We need a new joint for the small arms, wrists and pan-tilt heads that we sell to labs and integrators. At the moment they assemble each joint from loose units and run the cables outside, where they snag. I want one self-contained cylindrical actuator with its electronics inside and a hole right through for a 5 mm cable bundle. It has to hold 2.4 kg on a level 200 mm arm all day, in any attitude, and turn at 180 deg/s without end stops. That's 4.8 N m continuous and 10.5 N m in repeated peaks, and it should survive a 23 N m knock. Backlash must stay under 1 arcmin. After a power cut it must know its angle within the turn without a homing move. It needn't hold the load with the power off, because the arm gets parked first.

It drops into our existing links. The fixed link has a 52 H7 socket and eight M2.5 screws with sunk heads on a 47 mm circle, through a 5 mm web with a 42 mm hole. The moving link has a 26 H7 socket, six M3 screws on a 32 mm circle and a 3 mm dowel on the same circle. Nothing may be wider than the 52 mm socket. Keep it under 80 mm long without the cable, and under 450 g. The supply is 24 V with 48 W continuous per joint, and the bus is CAN. We mark CAN joints with a red band. They work indoors, -10 to 50 °C, and no grease may get out.

We'll make about 1,200 a year, and I'd like to build one for 450 euros or less. We're a small precision machining shop. There's no money for moulds or dies, and assembly is one fitter with a bench press.

The designer's answer:

**What the arm asks of the joint**

- Holding: 2.4 kg × 9.81 × 0.2 m = 4.7 N m, inside the 4.8 N m rating.
- Speed: 180 deg/s is 30 rpm, so continuous output is 4.8 × 3.14 = 15 W.
- With the axis upright, the same load tilts the output by 4.7 N m. One output bearing must take that.
- The 23 N m knock passes through gear and bolted faces. The motor need not produce it.

**Getting 4.8 N m inside 52 mm**

| Option | At the brief's limits | Result |
|---|---|---|
| Direct drive | Gap radius 18, length 50: 4.8/(2π × 0.018² × 0.05) = 47 kPa of shear | About four times what the chosen small motor works at |
| Planetary stages | 0.02 mm of tooth play at 15 mm radius is 4.6 arcmin | Fails 1 arcmin |
| Strain wave gear | One stage, room for a bore | Chosen |

The flexspline has 200 teeth and stands still. The circular spline has 202 and turns, so the ratio is 202/2 = 101. Teeth of module 0.14 are not work for a general machining shop, so the gear is bought as a matched set.

A separate output bearing in line with the gear would add about 9 mm and bring the joint to 78 mm, with another pair of seats to cut. Instead the circular spline is the inner ring of the crossed roller bearing. On its 39.6 mm race the tilt becomes a couple of 4.7/0.0396 = 119 N.

**A hole through everything**

The sizes grow outwards from the cables: 6 mm bore, 8.97 mm output tube, 9.5 mm bore in the motor shaft, 12 mm rear journal. The tube turns with the output and carries its angle to the rear. An output encoder at the front would need a board near the grease and wires past the gear. At the rear, one sensor board reads the motor's disc below it and the output's disc above it, each across 0.3 mm. The discs are magnetic nonius types with 32 and 31 pole pairs, which tell the angle within one turn. Optical encoders would need cleaner assembly and more money.

**Torque from winding to link**

- Motor: 43 mm stator, 8 mm stack, 12 slots, 14 poles, about 0.057 N m/A and 1.1 ohm.
- Taking 60 % gear efficiency and 0.01 N m of seal drag, continuous duty needs 4.8/(101 × 0.6) + 0.01 = 0.089 N m, or 1.6 A. The peak needs 0.183 N m, or 3.2 A.
- Voltage at 3,030 rpm: 0.057 × 317 + 3.2 × 1.1 = 21.6 V, under 24 V.
- Supply: 15/0.6 + 3 W in the seals + 3 W in the copper = 31 W, plus the electronics.
- Gear thrust at the knock: 2 × 23/0.028 × 0.07 × tan 20° = 42 N. The rear ball bearing takes it both ways. The front one floats on a wave washer.

Bolted faces, with 900 N in each M2 screw, 1,400 N in each M2.5, 2,000 N in each M3 and friction of 0.15:

| Face | Grip | Needed at 23 N m |
|---|---|---|
| Eight M2 through the gear unit, 47 circle | 1,080 N | 979 N |
| Eight M2.5 to the fixed link, 47 circle | 1,680 N | 979 N |
| Twelve M2 in the flange, 33.4 circle | 1,620 N | 1,377 N |
| Six M3 to the moving link, 32 circle | 1,800 N | 1,438 N |

The last two also have a dowel. The first has the least margin.

**Keeping the gear true to the motor**

The motor housing's pilot enters the flexspline brim with 0.01 mm of play, and the brim's spigot enters the bearing ring with the same. The cam is pressed on the shaft with 0.03 mm of interference, which centres it, and two flats carry torque. Set screws would push it off centre.

**Pieces and how they are made**

Castings would need dies or patterns and would still have to be machined at every seat. At 1,200 a year, bar and tube stock suit the shop and the cost aim. The lathe asks for round steps and seats that can be cut in one chucking.

| Piece | Material | Process |
|---|---|---|
| Motor housing, rear housing, rear cap | 6061-T6, black anodised | turned, milled |
| Red ring | 6061-T6, red anodised | turned from tube |
| Output flange | 42CrMo4, blackened | turned, milled, drilled |
| Output tube, motor shaft | 7075-T6, hard anodised | turned, milled |
| Rotor spacer, two encoder hubs | 6061-T6 | turned; motor hub also milled |
| Shield | DC01, zinc plated | laser cut |
| Light guide | polycarbonate | milled |
| Two boards | FR4 | board maker |

Aluminium serves the mass limit. The flange is steel because links are bolted to its 5 mm deep M3 threads again and again, and only 1.5 mm of wall lies between those threads and its inner pocket. Its face stands 7 mm ahead of the fixed face, so the moving link clears the 5 mm web by 2 mm.

Bought: gear unit, frameless motor, three ball bearings, encoder discs, shims, seals, O-rings, connectors and fasteners.

**Grease, wires and heat**

Lip seals close the output bearing, the motor shaft, and the gap between cam and tube. O-rings close both ends of the gear unit and the tube's seat. A thin coat of anaerobic flange sealant closes the seam between the flexspline's brim and the bearing ring. Motor leads rise through a sleeved slot to a keyed plug. Two supply wires and a twisted CAN pair leave through a moulded strain relief in the cap. About 40 mm of slack lets the fitter hold the cap aside while latching the plug. Six MOSFETs pass their heat through a pad to a rib in the cap.

**Assembly and service**

1. Fit seal, dowel and stator in the motor housing. Build up rotor, spacer and front bearing on the shaft, and lower it in over the washer.
2. Add the rear housing with its bearing and shield.
3. Coat the flexspline's brim thinly with the flange sealant where it meets the bearing ring, clear of the rollers, and bolt on the gear unit without its wave generator.
4. Press the wave generator on from the front, since the diaphragm keeps the flexspline's rear end round and the oval won't pass it. Retaining compound closes its flats to grease, and an anvil under the shaft's rear end spares the ball bearing. Then fit the flange.
5. From the rear, fit the motor encoder hub, sensor board and tube. With the board held down on its ledge, measure how far the tube's step lies below the top of the output sensor, and lay on shims of that depth less 0.3 mm. Bond on the output encoder hub with its disc, then fit the drive board.
6. Add red ring and cap.

For service, loosen the tube's two set screws and take out the flange's twelve screws. The flange then comes off at the front and, with the cap off, tube and boards at the rear. The wave generator must be drawn off by its two M2 threads before the gear unit can leave. It goes back with fresh retaining compound and a new tube seal, and the gear unit with the seam at its brim cleaned and coated afresh. After a change of gear unit, flange or housing, check the output encoder's 0.3 mm gap with a feeler. If it is off, fit a new tube and encoder hub with shims as in step 5.

**Check against the brief**

| Target | Verdict |
|---|---|
| 4.8 N m continuous, 10.5 N m peaks | Current and voltage suffice by calculation. The gear maker has yet to state its limits at 3,030 rpm. Full load at full speed leaves 34 − 15 = 19 W of heat, and the share that the links must carry off is to be worked out; winding temperature, and the output bearing under 4.7 N m of tilt, to be tested |
| 180 deg/s, no end stops | Met by calculation at 4.8 N m; in 10.5 N m peaks only if the supply can briefly give 72 W |
| 23 N m knock | To be tested; the gear screws' grip is only a tenth above need, and the gear's momentary limit is needed from its maker |
| Backlash under 1 arcmin | To be tested on the bought gear |
| Angle after a power cut | Met within one turn; whole turns are not counted |
| 5 mm bundle | Met, 6 mm at the narrowest |
| 52 mm wide, under 80 mm long | Length met at 68.8 mm; width is 52 at nominal, so the drawings must allow no plus on it, anodising included |
| Under 450 g | 219 g bought and 201 g made come to about 420 g, not the specified 386 g: under the limit, but without board parts and grease. Bought weights to be confirmed and the joint weighed |
| Link interfaces | Met: eight M2.5 on 47, 39 boss in the 42 hole; 26 h7 pilot, six M3 and a 3 H7 hole on 32 |
| 24 V, 48 W continuous, CAN | Met at about 34 W |
| Red band | Met: a 2.5 mm red ring |
| -10 to 50 °C, no grease out | To be tested; between the flexspline's brim and the bearing ring there is only a close metal fit, no O-ring, so a thin coat of anaerobic flange sealant goes between them, and the gear screws' grip is to be tested with it |
| 450 euros | Not costed, for want of quotes and shop times; served by bar stock, no dies, magnetic encoders and the shared spline and bearing ring |
| No moulds, one fitter with a bench press | The made pieces need no mould; for the pigtail's strain relief, a supplier who has one must be found. Assembly to be tried |

Trade-offs:

- Peak torque at full speed draws about 72 W with the electronics, close to what the 3.15 A fuse allows. A supply held to 48 W cuts the speed in peaks to about 100 deg/s. Whether it may briefly give more is still to be asked of the buyer.
- There is no brake, so an unpowered load sinks, even when a stop or a power cut catches the arm unparked. The drive board should brake the motor through resistors by itself whenever the 24 V goes. This need is missed, and the model has neither the resistors nor their circuit. Still to be worked out are a switch that closes without supply, resistors that slow a full load yet keep the torque from full speed within what the gear bears, and room and cooling for them. Before release the braking must be in, and be tried with a full load and from full speed.
- Braking returns power, so the arm's supply needs a shunt clamp. The buyer hasn't yet said if it has one.
- There is no separate safety input. The arm's stop button must cut the 24 V.
- The output encoder's 0.3 mm gap adds up the length errors of tube, flange, gear unit and two housings. At 0.05 mm in each of the five, they could take 0.25 mm of it. So it is measured at assembly and set with shims under the encoder hub. The tube's step leaves 0.3 mm for them when every length is true.

design.py (build123d, millimetres) builds the pieces and their assembly, and ends with product, the parts list, where each made piece names the folder of its shop programs. Its other words: bodies: what moves as one, the first standing still; joins: how the copies of a body hold; joints: a tree, each at 0 in the pose drawn; couples: gears, screws, belts and cables; cables: drawn only; order: each copy with the way it comes from, and how far; show: about six seconds of the product at work; stands: false if it is held, hung or bolted down; mounted: what a wall, door or bench holds; part_of: the larger machine; yearly: how many are made in a year; spec: the ratings, loads, sizes and flows of such a product; drives: what moves each axis; tools: tool points with their payload; unit: two parts of one bought reducer or screw. Part 1 of 2:

FILE: design.py
"""Hollow-shaft joint actuator, 52 mm class: 24 V, CAN, strain wave gear 101:1, no brake.

 The main turned pieces are built on the joint's axis, at their heights above the output's end."""
import math

from build123d import *


# ---- Fits, on the diameter; play comes off the shaft
PILOT_PLAY = 0.05       # the cap's spigot, and seats that are bonded
SLIP = 0.03             # output tube, motor encoder hub and the dowels' free ends
CLOSE = 0.02            # H6/g5: the turned spigots of rear housing and output flange; and the front bearing's G7 seat
REGISTER = 0.01         # H6/h5: the two pilots that centre the gear on the motor
GRIP = 0.01             # journals, k5
CAM_GRIP = 0.03         # H6/r5: it centres the cam, holds it against the gear's thrust, and stays tight in the cold
PLUG_GRIP = 0.08
SEAL_GRIP, LIP_GRIP = 0.25, 0.5     # case and lip of a rubber seal
LEAD_IN = 0.3
BREAK = 0.15

# ---- Outside
BODY_D, WAIST_D, BRIM_D, BOSS_D, PILOT_D, BORE_D = 52, 51, 51.8, 39, 26, 6
Z_BOSS, Z_RING, Z_BRIM, Z_HOUSING, Z_WAIST = 4, 11, 20.2, 21.7, 36.5
Z_REAR, Z_RED, Z_CAP, Z_TOP = 51.9, 60, 62.5, 68.5
NOTCH_AT, REAR_AT = 35.5, 8     # how the gear unit and the housings are turned about the axis
NOTCHES, NOTCH_W, NOTCH_DEEP, GEAR_PCD, GEAR_SCREW = 8, 5.6, 3.2, 47, 2
RIDGES, RIDGE_H = 2, 0.25
CAP_CHAMFER, RECESS_D, RECESS_DEEP, CAP_BORE_D = 1.2, 20.4, 0.3, 6.3
CAP_PCD, CAP_SCREW_AT, CAP_SINK_D, CAP_SINK_DEEP = 43, 30, 5.6, 3.2
LAMP_X, LAMP_L, LAMP_W = 20, 7, 2
EXIT_X, EXIT_D = -20.3, 4.6

# ---- Screws: pitch, clearance hole, head diameter and head height of ISO 4762
PITCH = {1.6: 0.35, 2: 0.4, 2.5: 0.45, 3: 0.5}
CLEAR = {1.6: 1.8, 2: 2.2, 2.5: 2.7}
HEAD = {1.6: (3, 1.6), 2: (3.8, 2), 2.5: (4.5, 2.5)}
KEY_AF = {1.6: 1.5, 2: 1.5, 2.5: 2}
TAP_RUN_OUT = 1.6       # pitches of drilled hole under a blind thread
PLATE_THREAD = 3.1      # for the shield's screws
SINK_D, SINK_DEEP = 4.1, 2.3    # counterbore for M2
DOWEL_D, DOWEL_L, HOUSING_DOWEL_L = 2, 6, 14        # m6, in reamed H7 holes

# ---- Strain wave gear, size 11: 200 teeth stand, 202 turn, module 0.14
FLEX_TEETH, RING_TEETH, MODULE = 200, 202, 0.14
RATIO = RING_TEETH / (RING_TEETH - FLEX_TEETH)
FLEX_BORE_D, FLEX_WALL, FLEX_TIP_D, SPLINE_BORE_D = 27.4, 0.2, 28.2, 28.3
BRIM_BORE_D, BRIM_SPIGOT_D, BRIM_SPIGOT_H, GEAR_PILOT_H, SPLINE_PILOT_D, PILOT_H = 39, 41.6, 0.9, 1.5, 28.5, 0.8
Z_FLEX, Z_TEETH, Z_SPLINE_TOP, Z_DIAPHRAGM = 12.1, 16.6, 19.1, 19.7
ROLLERS, ROLLER_D, RACE_D, Z_RACE, RACE_GAP = 44, 2.5, 39.6, 16.5, 0.6
LAND_D, LIP_SEAL_D, LIP_SEAL_H = 38, 40.6, 2
# The wave generator's mean diameter is the flexspline's bore, so its lobes lift the teeth by one module
WAVE_SECTION, WAVE_W, WAVE_BALLS = 3.4, 3.8, 21
CAM_D = FLEX_BORE_D - 2 * WAVE_SECTION
CAM_AXES = (CAM_D / 2 + MODULE, CAM_D / 2 - MODULE)
Z_CAM, Z_CAM_TOP = 12.3, 20.1
CAM_COLLAR_D, CAM_COLLAR_H, CAM_HUB_D, CAM_LIP_D, PULLER_PCD = 21.6, 0.6, 18, 10, 16.8
SET_SCREWS, SET_SCREW, SET_SCREW_L, FLAT_DEEP, FLAT_L = (0, 90), 2, 3, 0.2, 2
CAM_FLATS = (0, 180)    # the shaft drives the cam by two flats in its bore

# ---- Output: six M3 and a 3 H7 dowel hole on a 32 circle round the 26 h7 pilot
LOAD_PCD, LOAD_HOLES, LOAD_THREAD, LOAD_DOWEL_D, LOAD_DOWEL_DEEP, LOAD_DOWEL_AT = 32, 6, 5, 3, 4, 90
FLANGE_PCD, FLANGE_SCREWS, FLANGE_SCREW_AT, FLANGE_DOWEL_AT = 33.4, 12, 15, 30
FLANGE_POCKET_D, Z_FLANGE_POCKET, FLANGE_LIP_D, Z_TUBE_GROOVE = 26, 6.8, 7, 4.4
TUBE_D, TUBE_END_D, TUBE_THREAD = 9, 8, 4
Z_TUBE, Z_TUBE_SCREW, Z_TUBE_END = 0.8, 2.4, 67

# ---- Seals: bore and cord of O-rings; bore, outside and width of shaft seals
GEAR_ORING, FLANGE_ORING, TUBE_ORING = (40, 1), (29.5, 0.6), (9, 1)
GROOVE_W, GROOVE_DEEP = 1.3, 0.8        # in cords
SHAFT_SEAL, TUBE_SEAL = (13, 19, 3), (9, 13, 3)

# ---- Motor: frameless, 12 slots and 14 poles
STATOR_D, STATOR_BORE_D, STACK, SLOTS, YOKE, TOOTH_W, TIP, SLOT_MOUTH = 43, 25, 8, 12, 2.3, 3.2, 0.8, 1.6
COIL_IN, COIL_OUT, COIL_T, LEAD_RING_H = 13.7, 18.4, 1.9, 1
POLES, AIR_GAP, MAGNET_T, MAGNET_ARC, ROTOR_BORE_D, ROTOR_L = 14, 0.4, 1.8, 22, 14, 9
Z_STATOR, Z_ROTOR = 31, 30.5
Z_LEADS = Z_STATOR + STACK + COIL_T + LEAD_RING_H
KEY_W, KEY_L, KEYWAY_DEEP = 2, 6, 1.2   # DIN 6885 A
Z_KEY = Z_ROTOR + ROTOR_L / 2

# ---- Motor shaft: the rear bearing takes the gear's thrust both ways, the front one floats on a 15 N washer
FRONT_BEARING, SHAFT_BEARING, TUBE_BEARING, BALLS = (15, 21, 4), (12, 18, 4), (8, 12, 3.5), 14     # 6702, 6701 and MR128
SHAFT_D, SEAT_D, BEARING_W = SHAFT_BEARING
FRONT_D, FRONT_SEAT_D = FRONT_BEARING[0], FRONT_BEARING[1] + CLOSE
SHAFT_BORE_D, ABUT_D, COLLAR_D, HUB_PITCH = 9.5, 13.4, 16.4, 0.5
Z_SHAFT, Z_FRONT_BEARING, Z_REAR_BEARING, Z_SHAFT_END = 16, 25, 43.6, 52.2
Z_SHAFT_THREAD, Z_HUB_THREAD = 48.4, 49.2       # the shaft's thread runs out under the hub's plain seat
Z_HUB, Z_SHOULDER = Z_FRONT_BEARING + FRONT_BEARING[2], Z_REAR_BEARING + BEARING_W
WASHER_D, WASHER_W, WASHER_GAP, WASHER_T, WASHER_WAVES, WASHER_PRELOAD = 20.8, 1, 0.6, 0.3, 3, 0.7
Z_WASHER = Z_FRONT_BEARING - WASHER_GAP
Z_SEAL = Z_WASHER - SHAFT_SEAL[2]
Z_TUBE_BEARING = Z_TUBE_END - TUBE_BEARING[2]

# ---- Housings and cap, inside
SEAL_LIP_D, FRONT_HUB_D, COIL_ROOM_D, Z_NOSE, Z_FLOOR, GEAR_THREAD = 14, 24, 41, 20.6, 23.7, 5.3
REAR_LIP_D, ENCODER_ROOM_D, BOARD_ROOM_D = 15.6, 32, 49
Z_WALL, Z_WALL_TOP, Z_LEDGE, Z_LUG = Z_REAR_BEARING, 48.5, 54, 58.5
REAR_PCD, REAR_SCREWS, REAR_THREAD, SCALLOP_D = 46.2, 6, 3.5, 3.2
REAR_DOWEL_Y, REAR_DOWEL_DEEP, KEY_NOTCH_W, Z_KEY_NOTCH = -23.4, 3.9, 2.5, 62.3       # the dowel clocks the rear housing, and lets the cap on one way only
LUG_R, ROOM_CORNER, CAP_THREAD = 3.8, 2.5, 4
Z_CAP_FOOT = Z_LUG + 0.15       # clear of the lugs, so that the cap always clamps the red ring
SHIELD_T, SHIELD_GAP, SHIELD_BORE_D, SHIELD_PCD, SHIELD_SCREWS = 0.5, 0.2, 16.4, 22.4, 3
LEAD_Y, LEAD_SLOT_L, LEAD_SLOT_W, SLEEVE_WALL = -18.4, 11, 3, 0.4
CAP_ROOM_D, RIB_W, Z_RIB, Z_ROOF, RELIEF_D, RELIEF_DEEP = 47, 15, 63.5, 66, 10.4, 0.4
GUIDE_T, WINDOW_D = 1.5, 1.5

# ---- Encoders: two nonius discs of 32 and 31 pole pairs, one on each side of the sensor board
# Their poles are 1.28 wide, so that under 1 % of a disc's field reaches the other's sensor
DISC_BORE_D, DISC_D, DISC_T, SENSOR_R, SENSOR_H, SENSOR_GAP = 15.5, 30, 1.5, 11.24, 1, 0.3
HUB_NECK_D, HUB_FLANGE_D, HUB_FLANGE_T, HUB_PROUD, HUB_SLOT_W, HUB_SLOT_DEEP = 14, 18, 0.8, 0.6, 2, 1
SHIM_D, SHIM_T = 14, 0.3        # under the output encoder hub; the thickness is chosen at assembly

# ---- Boards
SENSOR_BOARD_D, SENSOR_BOARD_T, DRIVE_BOARD_D, DRIVE_BOARD_T = 42.8, 1, 46, 1.2
BOARD_BORE_D, BOARD_GAP, BOARD_NOTCH_Y, BOARD_CORNER = 10, 0.5, -17, 1
STANDOFF_R, STANDOFF_AT, STANDOFF_H, STANDOFF_AF, STANDOFF_THREAD = 19, (125, 235, 345), 5, 3.5, 3.7
STANDOFF_STUD, STANDOFF_TAP = 4, 3.5
Z_SENSOR_TOP = Z_LEDGE + SENSOR_BOARD_T
Z_DRIVE_BOARD = Z_SENSOR_TOP + STANDOFF_H
Z_PARTS = Z_DRIVE_BOARD + DRIVE_BOARD_T
BRIDGE_X, HIGH_SIDE_Y, LOW_SIDE_Y, FET_W, FET_H = (-4.8, 0, 4.8), 18, 13.8, 3.3, 1
PAD_SIZE = (13.5, 8, 1.5)
# Pin header and low socket, 1.27 pitch, two rows of four: across the standoffs' 5 the pins enter 1.8
STACK_AT, STACK_PITCH, STACK_WAYS, STACK_W, PIN_W = (-17.5, 0), 1.27, 4, 3.4, 0.4
HEADER_H, PIN_H, STACK_SOCKET_H = 2.5, 2, 2.3
# Molex Pico-Lock: ways, pitch, and the socket's width, back and mouth from its origin
SUPPLY_SOCKET, SUPPLY_AT = (4, 2, 12.4, 2.9, -4.1), (-10.2, 0)
MOTOR_SOCKET, MOTOR_AT = (5, 1.5, 11.7, 2.4, -3.3), (0, -11)
SOCKET_H, PLUG_PROUD = 2, 0.9

# ---- Pigtail
WIRE_D, WRAP_D, MARKER_D, CORE_D = 1, 2.9, 1.9, 0.6
# The grommet is moulded onto the wires and turns them under the roof, where its foot takes a pull on them
GROMMET_LIP, GROMMET_LIP_H, FOOT_W, FOOT_L, FOOT_H, ELBOW_R, Z_SLACK = 0.35, 0.3, 6, 4.2, 3.1, 3.5, 64.4


def polar(r, angle):
    return r * math.cos(math.radians(angle)), r * math.sin(math.radians(angle))


def circle_of(pcd, count, first=0):
    return [polar(pcd / 2, first + 360 * k / count) for k in range(count)]


GEAR_HOLES = circle_of(GEAR_PCD, NOTCHES)
HOUSING_HOLES = circle_of(GEAR_PCD, NOTCHES, NOTCH_AT - REAR_AT)
MOUNT_HOLES = circle_of(GEAR_PCD, NOTCHES, 180 / NOTCHES)
LOAD_AT = circle_of(LOAD_PCD, LOAD_HOLES)
FLANGE_HOLES = circle_of(FLANGE_PCD, FLANGE_SCREWS, FLANGE_SCREW_AT)
FLANGE_DOWEL = polar(FLANGE_PCD / 2, FLANGE_DOWEL_AT)
LOAD_DOWEL = polar(LOAD_PCD / 2, LOAD_DOWEL_AT)
REAR_HOLES = circle_of(REAR_PCD, REAR_SCREWS)
REAR_DOWEL = (0, REAR_DOWEL_Y)
SHIELD_HOLES = circle_of(SHIELD_PCD, SHIELD_SCREWS, 90)
PULLER_HOLES = circle_of(PULLER_PCD, 2)
CAP_HOLES = circle_of(CAP_PCD, 2, CAP_SCREW_AT)
STANDOFF_HOLES = [polar(STANDOFF_R, angle) for angle in STANDOFF_AT]
FETS = [(x, y) for x in BRIDGE_X for y in (HIGH_SIDE_Y, LOW_SIDE_Y)]
FLANGE_DOWEL_DEEP = DOWEL_L / 2 + 0.4


def profile(outside, inside):
    """Outer and inner outline of a turned piece, each rising, from corners (diameter, z) or (diameter, z, chamfer)."""
    corners = outside + inside[::-1]
    points = [Vector(c[0] / 2, c[1]) for c in corners]
    cut = []
    for k, (corner, here) in enumerate(zip(corners, points)):
        neighbours = (points[k - 1], points[(k + 1) % len(points)])
        ends = [here + (p - here).normalized() * corner[2] for p in neighbours] if len(corner) > 2 else [here]
        cut.append([(round(p.X, 4), round(p.Y, 4)) for p in ends])
    return sum(cut[:len(outside)], []), sum(cut[len(outside):], [])[::-1]


def half_section(outlines):
    with BuildSketch(Plane.XZ) as sketch:
        Polygon(*outlines[0], *outlines[1][::-1], align=None)
    return sketch.sketch


def ring_section(bore, outside, z0, z1, chamfer=None):
    edge = (chamfer,) if chamfer else ()
    return half_section(profile([(outside, z0, *edge), (outside, z1, *edge)], [(bore, z0, *edge), (bore, z1, *edge)]))


def discs(places, d, z):
    with BuildSketch(Plane.XY.offset(z)) as sketch:
        with Locations(*places):
            Circle(d / 2)
    return sketch.sketch


def drill_depth(size, thread):
    return thread + TAP_RUN_OUT * PITCH[size]


def blind_threads(places, size, z, thread):
    """Tapped holes from the face at z, to be cut away; a positive thread length runs up."""
    way = math.copysign(1, thread)
    with BuildPart(mode=Mode.PRIVATE) as holes:
        extrude(discs(places, size, z), thread)
        extrude(discs(places, size - PITCH[size], z), way * drill_depth(size, abs(thread)))
    return holes.part


def cross_holes(d, z, r0, r1):
    """Radial holes for a pair of set screws, to be cut away."""
    with BuildPart(mode=Mode.PRIVATE) as holes:
        with BuildSketch(*[Plane.YZ.rotated((0, 0, angle)).offset(r0) for angle in SET_SCREWS]):
            with Locations((0, z)):
                Circle(d / 2)
        extrude(amount=r1 - r0)
    return holes.part


def flats(r, z):
    """What is milled off a shaft for a pair of set screws."""
    with BuildPart(mode=Mode.PRIVATE) as cuts:
        with Locations(*[Rot(0, 0, angle) * Pos(r, 0, z) for angle in SET_SCREWS]):
            Box(1, r, FLAT_L, align=(Align.MIN, Align.CENTER, Align.CENTER))
    return cuts.part


def room_outline(d, lug, corner):
    """A round room less the two lugs of the cap screws."""
    with BuildSketch() as sketch:
        Circle(d / 2)
        with Locations(*CAP_HOLES):
            Circle(lug, mode=Mode.SUBTRACT)
        fillet([v for v in sketch.vertices() if abs(v.Y) > 1 and abs(math.hypot(v.X, v.Y) - d / 2) < 1e-3], corner)
    return sketch.sketch


def cap_room_outline():
    """The cap's hollow, less the rib that carries the tube bearing and cools the bridge."""
    with BuildSketch() as sketch:
        add(room_outline(CAP_ROOM_D, LUG_R, ROOM_CORNER))
        with Locations((0, BODY_D / 2)):
            SlotCenterToCenter(BODY_D, RIB_W, rotation=90, mode=Mode.SUBTRACT)
        fillet([v for v in sketch.vertices() if abs(abs(v.X) - RIB_W / 2) < 1e-3 and v.Y > RIB_W], ROOM_CORNER)
    return sketch.sketch


def slot_outline(at, length, width):
    with BuildSketch() as sketch:
        with Locations(at):
            SlotOverall(length, width)
    return sketch.sketch


def board_outline(d):
    with BuildSketch() as sketch:
        add(room_outline(d, LUG_R + BOARD_GAP, ROOM_CORNER - BOARD_GAP))
        with Locations((0, BOARD_NOTCH_Y)):
            RectangleRounded(LEAD_SLOT_L, d / 2, BOARD_CORNER, align=(Align.CENTER, Align.MAX), mode=Mode.SUBTRACT)
        Circle(BOARD_BORE_D / 2, mode=Mode.SUBTRACT)
    return sketch.sketch


def at_height(z, sketch):
    return Plane.XY.offset(z) * sketch


# ---------------------------------------------------------------- Made pieces

Z_GEAR_PILOT = Z_HOUSING - GEAR_PILOT_H
MOTOR_HOUSING = profile(
    [(BRIM_BORE_D - REGISTER, Z_GEAR_PILOT, LEAD_IN), (BRIM_BORE_D - REGISTER, Z_HOUSING), (BODY_D, Z_HOUSING, BREAK),
     (BODY_D, Z_WAIST), (WAIST_D, Z_WAIST + (BODY_D - WAIST_D) / 2), (WAIST_D, Z_REAR)],
    [(BRIM_BORE_D - 3, Z_GEAR_PILOT), (BRIM_BORE_D - 3, Z_NOSE), (SEAL_LIP_D, Z_NOSE), (SEAL_LIP_D, Z_SEAL),
     (SHAFT_SEAL[1], Z_SEAL), (SHAFT_SEAL[1], Z_WASHER, LEAD_IN), (FRONT_SEAT_D, Z_WASHER), (FRONT_SEAT_D, Z_HUB, LEAD_IN),
     (COIL_ROOM_D, Z_HUB), (COIL_ROOM_D, Z_STATOR), (STATOR_D, Z_STATOR), (STATOR_D, Z_REAR, LEAD_IN)])


def make_motor_housing():
    with BuildPart() as housing:
        revolve(half_section(MOTOR_HOUSING), Axis.Z)
        revolve(ring_section(FRONT_HUB_D, COIL_ROOM_D, Z_FLOOR, Z_HUB), Axis.Z, mode=Mode.SUBTRACT)
        bore, cord = GEAR_ORING
        revolve(ring_section(bore, bore + 2 * GROOVE_W * cord, Z_HOUSING, Z_HOUSING + GROOVE_DEEP * cord), Axis.Z, mode=Mode.SUBTRACT)
        add(blind_threads(HOUSING_HOLES, GEAR_SCREW, Z_HOUSING, GEAR_THREAD), mode=Mode.SUBTRACT)
        add(blind_threads(REAR_HOLES, 1.6, Z_REAR, -REAR_THREAD), mode=Mode.SUBTRACT)
        extrude(discs([REAR_DOWEL], DOWEL_D, Z_REAR), -REAR_DOWEL_DEEP, mode=Mode.SUBTRACT)
    return housing.part


REAR_HOUSING = profile(
    [(STATOR_D - CLOSE, Z_WALL, 0.5), (STATOR_D - CLOSE, Z_REAR),
     (BODY_D, Z_REAR, BREAK), (BODY_D, Z_RED, BREAK)],
    [(SEAT_D, Z_REAR_BEARING, LEAD_IN), (SEAT_D, Z_SHOULDER), (REAR_LIP_D, Z_SHOULDER), (REAR_LIP_D, Z_WALL_TOP),
     (ENCODER_ROOM_D, Z_WALL_TOP), (ENCODER_ROOM_D, Z_LUG), (BOARD_ROOM_D, Z_LUG), (BOARD_ROOM_D, Z_RED, LEAD_IN)])


def make_rear_housing():
    with BuildPart() as housing:
        revolve(half_section(REAR_HOUSING), Axis.Z)
        extrude(discs(REAR_HOLES, SCALLOP_D, Z_LUG), Z_RED - Z_LUG, mode=Mode.SUBTRACT)
        extrude(at_height(Z_LEDGE, room_outline(BOARD_ROOM_D, LUG_R, ROOM_CORNER) + discs(REAR_HOLES, SCALLOP_D, 0)), Z_LUG - Z_LEDGE, mode=Mode.SUBTRACT)
        extrude(at_height(Z_WALL, slot_outline((0, LEAD_Y), LEAD_SLOT_L, LEAD_SLOT_W)), Z_LEDGE - Z_WALL, mode=Mode.SUBTRACT)
        extrude(discs(REAR_HOLES, CLEAR[1.6], Z_REAR), Z_LEDGE - Z_REAR, mode=Mode.SUBTRACT)
        extrude(discs([REAR_DOWEL], DOWEL_D + SLIP, Z_REAR), Z_LEDGE - Z_REAR, mode=Mode.SUBTRACT)
        add(blind_threads(SHIELD_HOLES, 1.6, Z_WALL, PLATE_THREAD), mode=Mode.SUBTRACT)
        add(blind_threads(STANDOFF_HOLES, 2, Z_LEDGE, -STANDOFF_THREAD), mode=Mode.SUBTRACT)
        add(blind_threads(CAP_HOLES, 2.5, Z_LUG, -CAP_THREAD), mode=Mode.SUBTRACT)
    return housing.part


RIDGE_W = (Z_CAP - Z_RED) / RIDGES
RIDGE_R = RIDGE_H / 2 + RIDGE_W ** 2 / (8 * RIDGE_H)
RIDGE_ROOTS = [(BODY_D / 2 - RIDGE_H, Z_RED + k * RIDGE_W) for k in range(RIDGES + 1)]
RED_BORE = profile([(BODY_D, Z_RED), (BODY_D, Z_CAP)], [(BOARD_ROOM_D, Z_RED, LEAD_IN), (BOARD_ROOM_D, Z_CAP, LEAD_IN)])[1]


def make_red_ring():
    with BuildPart() as ring:
        with BuildSketch(Plane.XZ):
            with BuildLine():
                for low, high in zip(RIDGE_ROOTS, RIDGE_ROOTS[1:]):
                    RadiusArc(low, high, -RIDGE_R)
                Polyline(RIDGE_ROOTS[0], *RED_BORE, RIDGE_ROOTS[-1])
            make_face()
        revolve(axis=Axis.Z)
    return ring.part


CAP_TURNED_D = CAP_PCD - 2 * LUG_R - 1.4
CAP_SEAT_D = TUBE_BEARING[1] + SLIP
Z_GUIDE = Z_TOP - GUIDE_T
REAR_CAP = profile(
    [(BOARD_ROOM_D - PILOT_PLAY, Z_CAP_FOOT, LEAD_IN), (BOARD_ROOM_D - PILOT_PLAY, Z_CAP), (BODY_D, Z_CAP, BREAK), (BODY_D, Z_TOP, CAP_CHAMFER)],
    [(CAP_TURNED_D, Z_CAP_FOOT), (CAP_TURNED_D, Z_RIB), (CAP_SEAT_D, Z_RIB, LEAD_IN), (CAP_SEAT_D, Z_TUBE_END), (RELIEF_D, Z_TUBE_END),
     (RELIEF_D, Z_TUBE_END + RELIEF_DEEP), (CAP_BORE_D, Z_TUBE_END + RELIEF_DEEP), (CAP_BORE_D, Z_TOP - RECESS_DEEP, BREAK),
     (RECESS_D, Z_TOP - RECESS_DEEP), (RECESS_D, Z_TOP)])


def make_rear_cap():
    with BuildPart() as cap:
        revolve(half_section(REAR_CAP), Axis.Z)
        extrude(at_height(Z_CAP_FOOT, room_outline(CAP_ROOM_D, LUG_R, ROOM_CORNER)), Z_RIB - Z_CAP_FOOT, mode=Mode.SUBTRACT)
        extrude(at_height(Z_RIB, cap_room_outline()), Z_ROOF - Z_RIB, mode=Mode.SUBTRACT)
        with Locations((*REAR_DOWEL, Z_CAP_FOOT)):
            Box(KEY_NOTCH_W, 2 * DOWEL_D, Z_KEY_NOTCH - Z_CAP_FOOT, align=(Align.CENTER, Align.CENTER, Align.MIN), mode=Mode.SUBTRACT)
        extrude(discs(CAP_HOLES, CAP_SINK_D, Z_TOP), -CAP_SINK_DEEP, mode=Mode.SUBTRACT)
        extrude(discs(CAP_HOLES, CLEAR[2.5], Z_TOP), Z_CAP_FOOT - Z_TOP, mode=Mode.SUBTRACT)
        extrude(discs([(EXIT_X, 0)], EXIT_D, Z_TOP), Z_ROOF - Z_TOP, mode=Mode.SUBTRACT)
        extrude(at_height(Z_GUIDE, slot_outline((LAMP_X, 0), LAMP_L, LAMP_W)), Z_TOP - Z_GUIDE, mode=Mode.SUBTRACT)
        extrude(discs([(LAMP_X, 0)], WINDOW_D, Z_TOP), Z_ROOF - Z_TOP, mode=Mode.SUBTRACT)
    return cap.part


def guide_outline():
    return slot_outline((0, 0), LAMP_L - 0.1, LAMP_W - 0.1)


def make_light_guide():
    with BuildPart() as guide:
        extrude(guide_outline(), GUIDE_T)
    return guide.part


TUBE_GROOVE_D, TUBE_GROOVE_W = TUBE_D + 2 * GROOVE_DEEP * TUBE_ORING[1], GROOVE_W * TUBE_ORING[1]
OUTPUT_FLANGE = profile(
    [(PILOT_D, 0, LEAD_IN), (PILOT_D, Z_BOSS), (BOSS_D, Z_BOSS, LEAD_IN), (BOSS_D, Z_RING, (BOSS_D - LAND_D) / 2),
     (SPLINE_PILOT_D - CLOSE, Z_RING), (SPLINE_PILOT_D - CLOSE, Z_RING + PILOT_H, LEAD_IN)],
    [(FLANGE_LIP_D, 0, LEAD_IN), (FLANGE_LIP_D, Z_TUBE), (TUBE_D, Z_TUBE), (TUBE_D, Z_FLANGE_POCKET, LEAD_IN),
     (FLANGE_POCKET_D, Z_FLANGE_POCKET), (FLANGE_POCKET_D, Z_RING + PILOT_H)])


def make_output_flange():
    """With its two set screws loose it comes off the tube, and opens the way to the wave generator and the gear unit."""
    with BuildPart() as flange:
        revolve(half_section(OUTPUT_FLANGE), Axis.Z)
        revolve(ring_section(TUBE_D, TUBE_GROOVE_D, Z_TUBE_GROOVE, Z_TUBE_GROOVE + TUBE_GROOVE_W), Axis.Z, mode=Mode.SUBTRACT)
        extrude(discs(FLANGE_HOLES, SINK_D, Z_BOSS), SINK_DEEP, mode=Mode.SUBTRACT)
        extrude(discs(FLANGE_HOLES, CLEAR[2], Z_BOSS), Z_RING - Z_BOSS, mode=Mode.SUBTRACT)
        add(blind_threads(LOAD_AT, 3, Z_BOSS, LOAD_THREAD), mode=Mode.SUBTRACT)
        extrude(discs([LOAD_DOWEL], LOAD_DOWEL_D, Z_BOSS), LOAD_DOWEL_DEEP, mode=Mode.SUBTRACT)
        extrude(discs([FLANGE_DOWEL], DOWEL_D + SLIP, Z_RING), -FLANGE_DOWEL_DEEP, mode=Mode.SUBTRACT)
        add(cross_holes(SET_SCREW, Z_TUBE_SCREW, TUBE_D / 4, PILOT_D / 2), mode=Mode.SUBTRACT)
        add(cross_holes(CLEAR[SET_SCREW], Z_TUBE_SCREW, TUBE_D / 2 + TUBE_THREAD, PILOT_D / 2), mode=Mode.SUBTRACT)
    return flange.part


Z_OUTPUT_DISC = Z_SENSOR_TOP + SENSOR_H + SENSOR_GAP
Z_OUTPUT_HUB = Z_OUTPUT_DISC - HUB_PROUD
Z_TUBE_STEP = Z_OUTPUT_HUB - SHIM_T
TUBE_FLAT_R = TUBE_D / 2 - FLAT_DEEP
OUTPUT_TUBE = profile(
    [(TUBE_D - SLIP, Z_TUBE, LEAD_IN), (TUBE_D - SLIP, Z_TUBE_STEP), (TUBE_END_D - SLIP, Z_TUBE_STEP), (TUBE_END_D - SLIP, Z_TUBE_END, LEAD_IN)],
    [(BORE_D, Z_TUBE, LEAD_IN), (BORE_D, Z_TUBE_END, LEAD_IN)])


def make_output_tube():
    """It goes in bare at the rear, and comes out there with its encoder disc on."""
    with BuildPart() as tube:
        revolve(half_section(OUTPUT_TUBE), Axis.Z)
        add(flats(TUBE_FLAT_R, Z_TUBE_SCREW), mode=Mode.SUBTRACT)
    return tube.part


Z_ROTOR_TOP = Z_ROTOR + ROTOR_L
CAM_AF = SHAFT_D - 2 * FLAT_DEEP
FLAT_R, CAM_FLAT_L = (CAM_AF - CLOSE) / 2, Z_CAM_TOP + LEAD_IN - Z_SHAFT
KEYWAY_R = ROTOR_BORE_D / 2 - KEYWAY_DEEP
MOTOR_SHAFT = profile(
    [(SHAFT_D + CAM_GRIP, Z_SHAFT, LEAD_IN), (SHAFT_D + CAM_GRIP, Z_CAM_TOP), (SHAFT_SEAL[0], Z_SEAL), (SHAFT_SEAL[0], Z_FRONT_BEARING),
     (FRONT_D + GRIP, Z_FRONT_BEARING, LEAD_IN), (FRONT_D + GRIP, Z_HUB), (COLLAR_D, Z_HUB), (COLLAR_D, Z_ROTOR), (ROTOR_BORE_D - PILOT_PLAY, Z_ROTOR),
     (ROTOR_BORE_D - PILOT_PLAY, Z_ROTOR_TOP - LEAD_IN, LEAD_IN), (SHAFT_D + GRIP, Z_ROTOR_TOP - LEAD_IN), (SHAFT_D + GRIP, Z_SHAFT_THREAD - LEAD_IN),
     (SHAFT_D, Z_SHAFT_THREAD), (SHAFT_D, Z_SHAFT_END, LEAD_IN)],
    [(SHAFT_BORE_D, Z_SHAFT, BREAK), (SHAFT_BORE_D, Z_SHAFT_END, BREAK)])


def make_motor_shaft():
    """From the front: the cam's seat with its flats, the seal's land, journal, collar, rotor seat, journal, and M12x0.5 for the encoder hub."""
    with BuildPart() as shaft:
        revolve(half_section(MOTOR_SHAFT), Axis.Z)
        with Locations(*[Rot(0, 0, angle) * Pos(FLAT_R, 0, Z_SHAFT) for angle in CAM_FLATS]):
            Box(1, SHAFT_D, CAM_FLAT_L, align=(Align.MIN, Align.CENTER, Align.MIN), mode=Mode.SUBTRACT)
        with BuildSketch(Plane.YZ.offset(KEYWAY_R)):
            with Locations((0, Z_KEY)):
                SlotOverall(KEY_L, KEY_W, rotation=90)
        extrude(amount=KEY_W, mode=Mode.SUBTRACT)
    return shaft.part


ROTOR_SPACER = profile(
    [(COLLAR_D, Z_ROTOR_TOP, BREAK), (COLLAR_D, Z_REAR_BEARING - 1, BREAK), (ABUT_D, Z_REAR_BEARING - 1), (ABUT_D, Z_REAR_BEARING)],
    [(SHAFT_D + 0.1, Z_ROTOR_TOP, LEAD_IN), (SHAFT_D + 0.1, Z_REAR_BEARING)])


def make_rotor_spacer():
    with BuildPart() as spacer:
        revolve(half_section(ROTOR_SPACER), Axis.Z)
    return spacer.part


Z_MOTOR_DISC = Z_LEDGE - SENSOR_H - SENSOR_GAP - DISC_T
Z_MOTOR_HUB_TOP = Z_MOTOR_DISC + DISC_T + HUB_PROUD
HUB_RIM_D, HUB_SEAT_D = DISC_BORE_D - PILOT_PLAY, SHAFT_D + GRIP + SLIP
MOTOR_HUB = profile(
    [(HUB_NECK_D, Z_SHOULDER, BREAK), (HUB_NECK_D, Z_MOTOR_DISC - HUB_FLANGE_T), (HUB_FLANGE_D, Z_MOTOR_DISC - HUB_FLANGE_T, BREAK),
     (HUB_FLANGE_D, Z_MOTOR_DISC), (HUB_RIM_D, Z_MOTOR_DISC), (HUB_RIM_D, Z_MOTOR_HUB_TOP, LEAD_IN)],
    [(HUB_SEAT_D, Z_SHOULDER, BREAK), (HUB_SEAT_D, Z_HUB_THREAD), (SHAFT_D, Z_HUB_THREAD), (SHAFT_D, Z_MOTOR_HUB_TOP)])


def make_motor_encoder_hub():
    """A slotted nut, M12x0.5: it clamps the rear bearing, spacer and rotor against the shaft's collar."""
    with BuildPart() as hub:
        revolve(half_section(MOTOR_HUB), Axis.Z)
        with Locations((0, 0, Z_MOTOR_HUB_TOP)):
            Box(HUB_FLANGE_D, HUB_SLOT_W, HUB_SLOT_DEEP, align=(Align.CENTER, Align.CENTER, Align.MAX), mode=Mode.SUBTRACT)
    return hub.part


Z_DISC_BACK = Z_OUTPUT_DISC + DISC_T
OUTPUT_HUB = profile(
    [(HUB_RIM_D, Z_OUTPUT_HUB, LEAD_IN), (HUB_RIM_D, Z_DISC_BACK), (HUB_FLANGE_D, Z_DISC_BACK), (HUB_FLANGE_D, Z_DISC_BACK + HUB_FLANGE_T, BREAK)],
    [(TUBE_END_D, Z_OUTPUT_HUB, BREAK), (TUBE_END_D, Z_DISC_BACK + HUB_FLANGE_T, BREAK)])


def make_output_encoder_hub():
    with BuildPart() as hub:
        revolve(half_section(OUTPUT_HUB), Axis.Z)
    return hub.part


def shield_outline():
    with BuildSketch() as sketch:
        Circle(STATOR_D / 2 - SHIELD_GAP)
        Circle(SHIELD_BORE_D / 2, mode=Mode.SUBTRACT)
        add(slot_outline((0, LEAD_Y), LEAD_SLOT_L, LEAD_SLOT_W), mode=Mode.SUBTRACT)
        with Locations(*SHIELD_HOLES):
            Circle(CLEAR[1.6] / 2, mode=Mode.SUBTRACT)
    return sketch.sketch


def make_shield():
    """It also holds the rear bearing's outer ring against its shoulder."""
    with BuildPart() as shield:
        extrude(shield_outline(), SHIELD_T)
    return shield.part


def bare_board(d, thickness):
    with BuildPart() as board:
        extrude(board_outline(d), thickness)
        extrude(discs(STANDOFF_HOLES, CLEAR[2], 0), thickness, mode=Mode.SUBTRACT)
    return board.part


def make_sensor_board():
    return bare_board(SENSOR_BOARD_D, SENSOR_BOARD_T)


def make_drive_board():
    return bare_board(DRIVE_BOARD_D, DRIVE_BOARD_T)


# ---------------------------------------------------------------- Bought: the gear unit, its teeth undrawn

def raceway():
    with BuildSketch(Plane.XZ) as sketch:
        with Locations((RACE_D / 2, Z_RACE)):
            Rectangle(ROLLER_D, ROLLER_D, rotation=45)
    return sketch.sketch


def make_bearing_ring():
    """The crossed roller bearing's outer ring. The fixed link takes eight M2.5 between the notches"""
    z_seal, z_seat = Z_RING + LIP_SEAL_H + 0.2, Z_BRIM - BRIM_SPIGOT_H - 0.1
    with BuildPart() as ring:
        revolve(half_section(profile(
            [(BODY_D, Z_RING, 0.2), (BODY_D, Z_BRIM, 0.2)],
            [(LIP_SEAL_D, Z_RING), (LIP_SEAL_D, z_seal), (RACE_D + RACE_GAP, z_seal), (RACE_D + RACE_GAP, z_seat),
             (BRIM_SPIGOT_D, z_seat), (BRIM_SPIGOT_D, Z_BRIM, BREAK)])), Axis.Z)
        revolve(raceway(), Axis.Z, mode=Mode.SUBTRACT)
        with BuildSketch(Plane.XY.offset(Z_RING)):
            with PolarLocations(GEAR_PCD / 2 + NOTCH_W / 2, NOTCHES):
                SlotCenterToCenter(NOTCH_W, NOTCH_W)
        extrude(amount=NOTCH_DEEP, mode=Mode.SUBTRACT)
        extrude(discs(GEAR_HOLES, CLEAR[GEAR_SCREW], Z_RING), Z_BRIM - Z_RING, mode=Mode.SUBTRACT)
        add(blind_threads(MOUNT_HOLES, 2.5, Z_RING, LOAD_THREAD), mode=Mode.SUBTRACT)
    return ring.part


def make_circular_spline():
    """The bearing's inner ring; its 202 inner teeth are drawn as their pitch circle."""
    bore, cord = FLANGE_ORING
    z_land = Z_RING + LIP_SEAL_H + 0.6
    with BuildPart() as spline:
        revolve(half_section(profile(
            [(LAND_D, Z_RING, BREAK), (LAND_D, z_land), (RACE_D - RACE_GAP, z_land), (RACE_D - RACE_GAP, Z_SPLINE_TOP)],
            [(SPLINE_PILOT_D, Z_RING, BREAK), (SPLINE_PILOT_D, Z_FLEX), (SPLINE_BORE_D, Z_FLEX), (SPLINE_BORE_D, Z_TEETH),
             (SPLINE_PILOT_D + 1, Z_TEETH + 1), (SPLINE_PILOT_D + 1, Z_SPLINE_TOP)])), Axis.Z)
        revolve(raceway(), Axis.Z, mode=Mode.SUBTRACT)
        revolve(ring_section(bore, bore + 2 * GROOVE_W * cord, Z_RING, Z_RING + GROOVE_DEEP * cord), Axis.Z, mode=Mode.SUBTRACT)
        extrude(discs(FLANGE_HOLES, 2, Z_RING), LOAD_THREAD, mode=Mode.SUBTRACT)
        extrude(discs([FLANGE_DOWEL], DOWEL_D, Z_RING), DOWEL_L / 2, mode=Mode.SUBTRACT)
    return spline.part


def make_cross_rollers():
    """Each roller lies square to its neighbours; the thin ring is their cage."""
    with BuildPart() as rollers:
        revolve(ring_section(RACE_D - 0.3, RACE_D + 0.3, Z_RACE - 0.4, Z_RACE + 0.4), Axis.Z)
        with Locations(*[Rot(0, 0, 360 * k / ROLLERS) * Pos(RACE_D / 2, 0, Z_RACE) * Rot(0, 45 if k % 2 else -45, 0) for k in range(ROLLERS)]):
            Cylinder(ROLLER_D / 2 - 0.02, ROLLER_D - 0.15)
    return rollers.part


def make_flexspline():
    """Hat type, drawn free: toothed sleeve, diaphragm, and the brim that shows as the silver band and centres the bearing ring on the housing."""
    wall_d, bend, z_spigot = FLEX_BORE_D + 2 * FLEX_WALL, 0.8, Z_BRIM - BRIM_SPIGOT_H
    with BuildPart() as flexspline:
        with BuildSketch(Plane.XZ) as section:
            add(Plane.XZ.to_local_coords(half_section(profile(
                [(FLEX_TIP_D, Z_FLEX), (FLEX_TIP_D, Z_TEETH - 0.5), (wall_d, Z_TEETH), (wall_d, Z_DIAPHRAGM), (BRIM_BORE_D, Z_DIAPHRAGM),
                 (BRIM_BORE_D + 1, z_spigot), (BRIM_SPIGOT_D - REGISTER, z_spigot, BREAK), (BRIM_SPIGOT_D - REGISTER, Z_BRIM), (BRIM_D, Z_BRIM), (BRIM_D, Z_HOUSING)],
                [(FLEX_BORE_D, Z_FLEX), (FLEX_BORE_D, Z_DIAPHRAGM + FLEX_WALL), (BRIM_BORE_D, Z_DIAPHRAGM + FLEX_WALL), (BRIM_BORE_D, Z_HOUSING, BREAK)]))))
            for corner, radius in (((wall_d / 2, Z_DIAPHRAGM), bend), ((FLEX_BORE_D / 2, Z_DIAPHRAGM + FLEX_WALL), bend + FLEX_WALL)):
                fillet(section.vertices().sort_by_distance(corner)[0], radius)
        revolve(axis=Axis.Z)
        extrude(discs(GEAR_HOLES, CLEAR[GEAR_SCREW], Z_BRIM), Z_HOUSING - Z_BRIM, mode=Mode.SUBTRACT)
    return flexspline.part


def oval(more, z):
    with BuildSketch(Plane.XY.offset(z)) as sketch:
        Ellipse(CAM_AXES[0] + more, CAM_AXES[1] + more)
    return sketch.sketch


def make_cam():
    """The wave generator's cam, ground and matched to the gear by its maker; the two M2 in its face take a puller."""
    z_collar, z_lip = Z_CAM + WAVE_W, Z_CAM + TUBE_SEAL[2]
    with BuildPart() as cam:
        revolve(half_section(profile(
            [(CAM_COLLAR_D, Z_CAM), (CAM_COLLAR_D, z_collar + CAM_COLLAR_H), (CAM_HUB_D, z_collar + CAM_COLLAR_H), (CAM_HUB_D, Z_CAM_TOP, BREAK)],
            [(TUBE_SEAL[1], Z_CAM, LEAD_IN), (TUBE_SEAL[1], z_lip), (CAM_LIP_D, z_lip), (CAM_LIP_D, Z_CAM_TOP)])), Axis.Z)
        with BuildSketch(Plane.XY.offset(Z_SHAFT)):
            Circle(SHAFT_D / 2)
            Rectangle(CAM_AF, CAM_HUB_D, rotation=CAM_FLATS[0], mode=Mode.INTERSECT)
        extrude(amount=Z_CAM_TOP - Z_SHAFT, mode=Mode.SUBTRACT)
        chamfer(cam.faces().sort_by(Axis.Z)[-1].inner_wires()[0].edges(), LEAD_IN)
        extrude(oval(1, Z_CAM) - oval(0, Z_CAM), WAVE_W, mode=Mode.SUBTRACT)
        extrude(discs(PULLER_HOLES, 2, Z_CAM), z_lip - Z_CAM, mode=Mode.SUBTRACT)
    return cam.part


def make_wave_bearing():
    """The wave generator's flexible ball bearing, as the cam bends it."""
    race, middle = 0.55, WAVE_SECTION / 2
    with BuildPart() as bearing:
        extrude(oval(WAVE_SECTION, Z_CAM) - oval(WAVE_SECTION - race, Z_CAM), WAVE_W)
        extrude(oval(race, Z_CAM) - oval(0, Z_CAM), WAVE_W)
        turns = [2 * math.pi * (k + 0.3) / WAVE_BALLS for k in range(WAVE_BALLS)]
        with Locations(*[Pos((CAM_AXES[0] + middle) * math.cos(t), (CAM_AXES[1] + middle) * math.sin(t), Z_CAM + WAVE_W / 2) * Rot(0, 0, math.degrees(t) + 90) for t in turns]):
            Sphere(middle - race + 0.1)
    return bearing.part


def lip_seal(shaft, seat, width, grip, z=0):
    """A seal's case and its lip, which points up at the grease; drawn at its free sizes."""
    bore, outside, skin = shaft - grip, seat + SEAL_GRIP, 0.15 * width
    with BuildPart() as seal:
        revolve(half_section((
            [(outside / 2, z), (outside / 2, z + width), (outside / 2 - skin, z + width), (outside / 2 - skin, z + 2 * skin), (bore / 2 + 2 * skin, z + 2 * skin), (bore / 2 + skin, z + width - skin)],
            [(bore / 2 + skin, z), (bore / 2, z + width - 2 * skin), (bore / 2, z + width - skin)])), Axis.Z)
    return seal.part


def make_output_seal():
    return lip_seal(LAND_D, LIP_SEAL_D, LIP_SEAL_H, SEAL_GRIP, Z_RING + 0.2)


# ---------------------------------------------------------------- Bought: the frameless motor

def make_stator():
    with BuildPart() as stator:
        with BuildSketch(Plane.XY.offset(Z_STATOR)):
            Circle((STATOR_D - PILOT_PLAY) / 2)
            Circle(STATOR_D / 2 - YOKE, mode=Mode.SUBTRACT)
            Circle(STATOR_BORE_D / 2 + TIP)
            with PolarLocations(STATOR_D / 4, SLOTS):
                Rectangle(STATOR_D / 2 - YOKE, TOOTH_W)
            Circle(STATOR_BORE_D / 2, mode=Mode.SUBTRACT)
            with PolarLocations(STATOR_BORE_D / 2, SLOTS, 180 / SLOTS):
                Rectangle(3 * TIP, SLOT_MOUTH, mode=Mode.SUBTRACT)
        extrude(amount=STACK)
    return stator.part


def make_winding():
    """A coil on each tooth, and the ring that joins them in star."""
    with BuildPart() as winding:
        with BuildSketch(*[Plane.YZ.rotated((0, 0, 360 * k / SLOTS)).offset(COIL_IN) for k in range(SLOTS)]):
            with Locations((0, Z_STATOR + STACK / 2)):
                RectangleRounded(TOOTH_W + 2 * COIL_T, STACK + 2 * COIL_T, COIL_T)
                Rectangle(TOOTH_W, STACK, mode=Mode.SUBTRACT)
        extrude(amount=COIL_OUT - COIL_IN)
        revolve(ring_section(2 * COIL_IN + 4, 2 * COIL_OUT + 3, Z_LEADS - LEAD_RING_H - 0.2, Z_LEADS), Axis.Z)
    return winding.part


SLEEVE_D = STATOR_BORE_D - 2 * (AIR_GAP + MAGNET_T)


def make_rotor():
    with BuildPart() as rotor:
        revolve(ring_section(ROTOR_BORE_D, SLEEVE_D, Z_ROTOR, Z_ROTOR_TOP, LEAD_IN), Axis.Z)
        with Locations((0, 0, Z_KEY)):
            Box(KEYWAY_R + KEY_W + 0.2, KEY_W, ROTOR_L, align=(Align.MIN, Align.CENTER, Align.CENTER), mode=Mode.SUBTRACT)
    return rotor.part


def make_rotor_magnet():
    with BuildPart() as magnet:
        revolve(ring_section(SLEEVE_D, SLEEVE_D + 2 * MAGNET_T, Z_STATOR, Z_STATOR + STACK), Axis.Z, MAGNET_ARC)
    return magnet.part


# ---------------------------------------------------------------- Bought: standard parts

def bearing_ring(size, outer):
    """A shielded ball bearing's inner ring, or its outer ring with the balls and shields."""
    bore, outside, width = size
    pitch_d, ball_d, shield = (bore + outside) / 2, 0.28 * (outside - bore), 0.15
    inner_land, outer_land = pitch_d - 0.6 * ball_d, pitch_d + 0.6 * ball_d
    with BuildPart() as ring:
        if outer:
            revolve(ring_section(outer_land, outside, 0, width, BREAK), Axis.Z)
            for z in (shield, width - 2 * shield):
                revolve(ring_section(inner_land + 0.2, outside - 0.5, z, z + shield), Axis.Z)
            with Locations(*[Rot(0, 0, 360 * k / BALLS) * Pos(pitch_d / 2, 0, width / 2) * Rot(0, 0, 90) for k in range(BALLS)]):
                Sphere(ball_d / 2)
        else:
            revolve(ring_section(bore, inner_land, 0, width, BREAK), Axis.Z)
            with Locations((0, 0, width / 2)):
                Torus(pitch_d / 2, ball_d / 2 + 0.01, mode=Mode.SUBTRACT)
    return ring.part


def make_wave_washer():
    """Drawn at its free height, which is more than its gap."""
    rise, steps = (WASHER_GAP + WASHER_PRELOAD - WASHER_T) / 2, 12 * WASHER_WAVES
    with BuildPart() as washer:
        sections = []
        for k in range(steps + 1):
            with BuildSketch(Plane.XZ.rotated((0, 0, 360 * k / steps)), mode=Mode.PRIVATE) as section:
                with Locations(((WASHER_D - WASHER_W) / 2, rise * math.cos(2 * math.pi * WASHER_WAVES * k / steps))):
                    Rectangle(WASHER_W, WASHER_T)
            sections.append(section.sketch)
        loft(sections[:steps // 2 + 1], ruled=True)
        loft(sections[steps // 2:], ruled=True)
    return washer.part


def o_ring(bore, cord):
    with BuildPart() as ring:
        Torus((bore + cord) / 2, cord / 2)
    return ring.part


def make_encoder_disc():
    """Its magnetised face is up; the back is a steel carrier."""
    with BuildPart() as disc:
        revolve(ring_section(DISC_BORE_D, DISC_D, 0, DISC_T, BREAK), Axis.Z)
    return disc.part


def make_encoder_shim():
    """It sets the output disc's gap to its sensor."""
    with BuildPart() as shim:
        revolve(ring_section(TUBE_END_D, SHIM_D, 0, SHIM_T), Axis.Z)
    return shim.part


def cap_screw(size, length):
    head_d, head_h = HEAD[size]
    with BuildPart() as screw:
        revolve(half_section(profile([(size, -length, 0.12 * size), (size, 0), (head_d, 0), (head_d, head_h, size / 10)], [(0, -length), (0, head_h)])), Axis.Z)
        with BuildSketch(Plane.XY.offset(head_h)):
            RegularPolygon(KEY_AF[size] / 2, 6, major_radius=False)
        extrude(amount=-0.55 * head_h, mode=Mode.SUBTRACT)
    return screw.part


def make_set_screw():
    with BuildPart() as screw:
        revolve(half_section(profile([(SET_SCREW, -SET_SCREW_L, 0.25), (SET_SCREW, 0)], [(0, -SET_SCREW_L), (0, 0)])), Axis.Z)
        with BuildSketch():
            RegularPolygon(0.9 / 2, 6, major_radius=False)
        extrude(amount=-1.2, mode=Mode.SUBTRACT)
    return screw.part


def dowel(length):
    with BuildPart() as pin:
        Cylinder(DOWEL_D / 2, length, align=(Align.CENTER, Align.CENTER, Align.MIN))
        chamfer(pin.edges().filter_by(GeomType.CIRCLE), 0.2)
    return pin.part


def make_key():
    with BuildPart() as key:
        with BuildSketch(Plane.YZ):
            SlotOverall(KEY_L, KEY_W, rotation=90)
        extrude(amount=KEY_W)
    return key.part


def make_standoff():
    with BuildPart() as standoff:
        with BuildSketch():
            RegularPolygon(STANDOFF_AF / 2, 6, major_radius=False)
        extrude(amount=STANDOFF_H)
        extrude(discs([(0, 0)], 2, 0), -STANDOFF_STUD)
        extrude(discs([(0, 0)], 2, STANDOFF_H), -STANDOFF_TAP, mode=Mode.SUBTRACT)
    return standoff.part


def block(width, depth, height):
    with BuildPart() as part:
        Box(width, depth, height, align=(Align.CENTER, Align.CENTER, Align.MIN))
    return part.part


def plug_outline(size, play):
    """A plug seen from its wires; the rib on one side is its key."""
    ways, pitch = size[:2]
    with BuildSketch(Plane.XZ) as sketch:
        with Locations((0, SOCKET_H / 2)):
            Rectangle(ways * pitch + 0.6 + play, SOCKET_H - 0.6 + play)
        with Locations((ways * pitch / 2 + 0.5, SOCKET_H / 2 - 0.3)):
            Rectangle(0.8 + play, 0.6 + play)
    return sketch.sketch


def socket(size):
    width, back, mouth = size[2:]
    with BuildPart() as part:
        with Locations((0, mouth)):
            Box(width, back - mouth, SOCKET_H, align=(Align.CENTER, Align.MIN, Align.MIN))
        extrude(Pos(0, back - 1.5) * plug_outline(size, -PLUG_GRIP), back - mouth, mode=Mode.SUBTRACT)
    return part.part


def plug(size):
    back, mouth = size[3:]
    with BuildPart() as part:
        extrude(Pos(0, back - 1.5) * plug_outline(size, 0), back - 1.5 - mouth + PLUG_PROUD)
    return part.part


def stack_pins():
    with BuildSketch() as sketch:
        with GridLocations(STACK_PITCH, STACK_PITCH, 2, STACK_WAYS):
            Rectangle(PIN_W, PIN_W)
    return sketch.sketch


def make_stack_header():
    with BuildPart() as header:
        add(block(STACK_W, STACK_WAYS * STACK_PITCH, HEADER_H))
        extrude(stack_pins(), HEADER_H + PIN_H)
    return header.part


def make_stack_socket():
    with BuildPart() as part:
        add(block(STACK_W, STACK_WAYS * STACK_PITCH, STACK_SOCKET_H))
        extrude(at_height(STACK_SOCKET_H, stack_pins()), -PIN_H, mode=Mode.SUBTRACT)
    return part.part


def make_lead_sleeve():
    """Round sleeving, flattened in the slot, that keeps the motor's leads off the metal."""
    with BuildPart() as sleeve:
        with BuildSketch(Plane.XY.offset(Z_WALL - SHIELD_T)):
            SlotOverall(LEAD_SLOT_L, LEAD_SLOT_W)
            SlotOverall(LEAD_SLOT_L - 2 * SLEEVE_WALL, LEAD_SLOT_W - 2 * SLEEVE_WALL, mode=Mode.SUBTRACT)
        extrude(amount=Z_LEDGE - Z_WALL + SHIELD_T)
    return sleeve.part

def make_grommet():
    """It snaps into the cap from inside; the channel is the room of the four wires that it is moulded on."""
    lip_d, z_lip, z_elbow = EXIT_D + 2 * GROMMET_LIP, Z_TOP + GROMMET_LIP_H, Z_SLACK + ELBOW_R
    with BuildPart() as grommet:
        revolve(half_section(profile([(EXIT_D, Z_ROOF), (EXIT_D, Z_TOP), (lip_d, Z_TOP), (lip_d, z_lip, 0.2)], [(0, Z_ROOF), (0, z_lip)])), Axis.Z)
        with BuildSketch(Plane.XY.offset(Z_ROOF)):
            Circle(FOOT_W / 2)
            Rectangle(FOOT_L, FOOT_W, align=(Align.MIN, Align.CENTER))
        extrude(amount=-FOOT_H)
        with BuildLine(Plane.XZ) as way:
            Line((0, z_lip), (0, z_elbow))
            RadiusArc((0, z_elbow), (ELBOW_R, Z_SLACK), -ELBOW_R)
            Line((ELBOW_R, Z_SLACK), (FOOT_L, Z_SLACK))
        with BuildSketch(Plane.XY.offset(z_lip)):
            RectangleRounded(2 * WIRE_D, 2 * WIRE_D, WIRE_D / 2)
        sweep(path=way.line, mode=Mode.SUBTRACT)
    return grommet.part


# ---------------------------------------------------------------- Where things sit

REAR, GEAR, FLIP = Rot(0, 0, REAR_AT), Rot(0, 0, NOTCH_AT), Rot(180, 0, 0)
SUPPLY_PLACE = REAR * Pos(*SUPPLY_AT, Z_PARTS) * Rot(0, 0, -90)
MOTOR_PLACE = REAR * Pos(*MOTOR_AT, Z_PARTS)
THERMISTOR_SIZE = (2.8, 1.6, 1)
THERMISTOR_X = 1.5 * MOTOR_SOCKET[1]

if __name__ == "__main__":
    gear_screw, cap_bolt, flange_screw, short_screw = cap_screw(GEAR_SCREW, 12), cap_screw(2.5, 10), cap_screw(2, 8), cap_screw(2, 4)
    rear_screw, plate_screw, set_screw, encoder_disc = cap_screw(1.6, 5), cap_screw(1.6, 3), make_set_screw(), make_encoder_disc()
    magnet, standoff, mosfet = make_rotor_magnet(), make_standoff(), block(FET_W, FET_W, FET_H)
    assembly = Compound(children=[
        REAR * make_motor_housing(),  # Motor housing-1
        REAR * make_rear_housing(),  # Rear housing-1
        REAR * make_red_ring(),  # Red ring-1
        REAR * make_rear_cap(),  # Rear cap-1
        REAR * Pos(LAMP_X, 0, Z_GUIDE) * make_light_guide(),  # Light guide-1
        REAR * Pos(EXIT_X, 0) * make_grommet(),  # Grommet-1
        *[REAR * Pos(*at, Z_TOP - CAP_SINK_DEEP) * cap_bolt for at in CAP_HOLES],  # Cap screw
        *[REAR * Pos(*at, Z_LEDGE) * rear_screw for at in REAR_HOLES],  # Housing screw
        REAR * Pos(*REAR_DOWEL, Z_REAR - REAR_DOWEL_DEEP) * dowel(HOUSING_DOWEL_L),  # Housing dowel-1
        GEAR * make_bearing_ring(),  # Bearing ring-1
        GEAR * make_cross_rollers(),  # Cross rollers-1
        GEAR * make_output_seal(),  # Output seal-1
        GEAR * make_flexspline(),  # Flexspline-1
        GEAR * make_circular_spline(),  # Circular spline-1
        *[GEAR * Pos(*at, Z_RING + NOTCH_DEEP) * FLIP * gear_screw for at in GEAR_HOLES],  # Gear screw
        Pos(0, 0, Z_HOUSING + GROOVE_DEEP * GEAR_ORING[1] / 2) * o_ring(*GEAR_ORING),  # Gear O-ring-1
        GEAR * make_output_flange(),  # Output flange-1
        Pos(0, 0, Z_RING + GROOVE_DEEP * FLANGE_ORING[1] / 2) * o_ring(*FLANGE_ORING),  # Flange O-ring-1
        GEAR * Pos(*FLANGE_DOWEL, Z_RING - DOWEL_L / 2) * dowel(DOWEL_L),  # Dowel-1
        *[GEAR * Pos(*at, Z_BOSS + SINK_DEEP) * FLIP * flange_screw for at in FLANGE_HOLES],  # Flange screw
        GEAR * make_output_tube(),  # Output tube-1
        Pos(0, 0, Z_TUBE_GROOVE + TUBE_GROOVE_W / 2) * o_ring(*TUBE_ORING),  # Tube O-ring-1
        *[GEAR * Rot(0, 0, angle) * Pos(TUBE_FLAT_R + SET_SCREW_L, 0, Z_TUBE_SCREW) * Rot(0, 90, 0) * set_screw for angle in SET_SCREWS],  # Tube screw
        Pos(0, 0, Z_TUBE_BEARING) * bearing_ring(TUBE_BEARING, False),  # Tube bearing inner ring-1
        Pos(0, 0, Z_TUBE_BEARING) * bearing_ring(TUBE_BEARING, True),  # Tube bearing outer ring-1
        REAR * make_stator(),  # Stator-1
        REAR * make_winding(),  # Winding-1
        REAR * Pos(THERMISTOR_X, LEAD_Y, Z_LEADS) * block(*THERMISTOR_SIZE),  # Thermistor-1
        Location() * make_motor_shaft(),  # Motor shaft-1
        Pos(KEYWAY_R, 0, Z_KEY) * make_key(),  # Key-1
        Location() * make_rotor(),  # Rotor-1
        *[Rot(0, 0, 360 * k / POLES) * magnet for k in range(POLES)],  # Rotor magnet
        Location() * make_rotor_spacer(),  # Rotor spacer-1
        Pos(0, 0, Z_FRONT_BEARING) * bearing_ring(FRONT_BEARING, False),  # Front bearing inner ring-1
        Pos(0, 0, Z_FRONT_BEARING) * bearing_ring(FRONT_BEARING, True),  # Front bearing outer ring-1
        Pos(0, 0, Z_REAR_BEARING) * bearing_ring(SHAFT_BEARING, False),  # Shaft bearing inner ring-1
        Pos(0, 0, Z_REAR_BEARING) * bearing_ring(SHAFT_BEARING, True),  # Shaft bearing outer ring-1
        Pos(0, 0, Z_WASHER + WASHER_GAP / 2) * make_wave_washer(),  # Wave washer-1
        Pos(0, 0, Z_WASHER) * FLIP * lip_seal(*SHAFT_SEAL, LIP_GRIP),  # Shaft seal-1
        Location() * make_cam(),  # Cam-1
        Location() * make_wave_bearing(),  # Wave generator bearing-1
        Pos(0, 0, Z_CAM + TUBE_SEAL[2]) * FLIP * lip_seal(*TUBE_SEAL, LIP_GRIP),  # Tube seal-1
        REAR * Pos(0, 0, Z_WALL - SHIELD_T) * make_shield(),  # Shield-1
        *[REAR * Pos(*at, Z_WALL - SHIELD_T) * FLIP * plate_screw for at in SHIELD_HOLES],  # Shield screw
        REAR * Pos(0, LEAD_Y) * make_lead_sleeve(),  # Lead sleeve-1
        Location() * make_motor_encoder_hub(),  # Motor encoder hub-1
        Pos(0, 0, Z_MOTOR_DISC) * encoder_disc,  # Motor encoder ring-1
        Pos(0, 0, Z_TUBE_STEP) * make_encoder_shim(),  # Encoder shim-1
        Location() * make_output_encoder_hub(),  # Output encoder hub-1
        Pos(0, 0, Z_DISC_BACK) * FLIP * encoder_disc,  # Output encoder ring-1
        REAR * Pos(0, 0, Z_LEDGE) * make_sensor_board(),  # Sensor board-1
        REAR * Pos(*STACK_AT, Z_SENSOR_TOP) * make_stack_header(),  # Stack header-1
        *[REAR * Pos(*at, Z_SENSOR_TOP) * standoff for at in STANDOFF_HOLES],  # Standoff
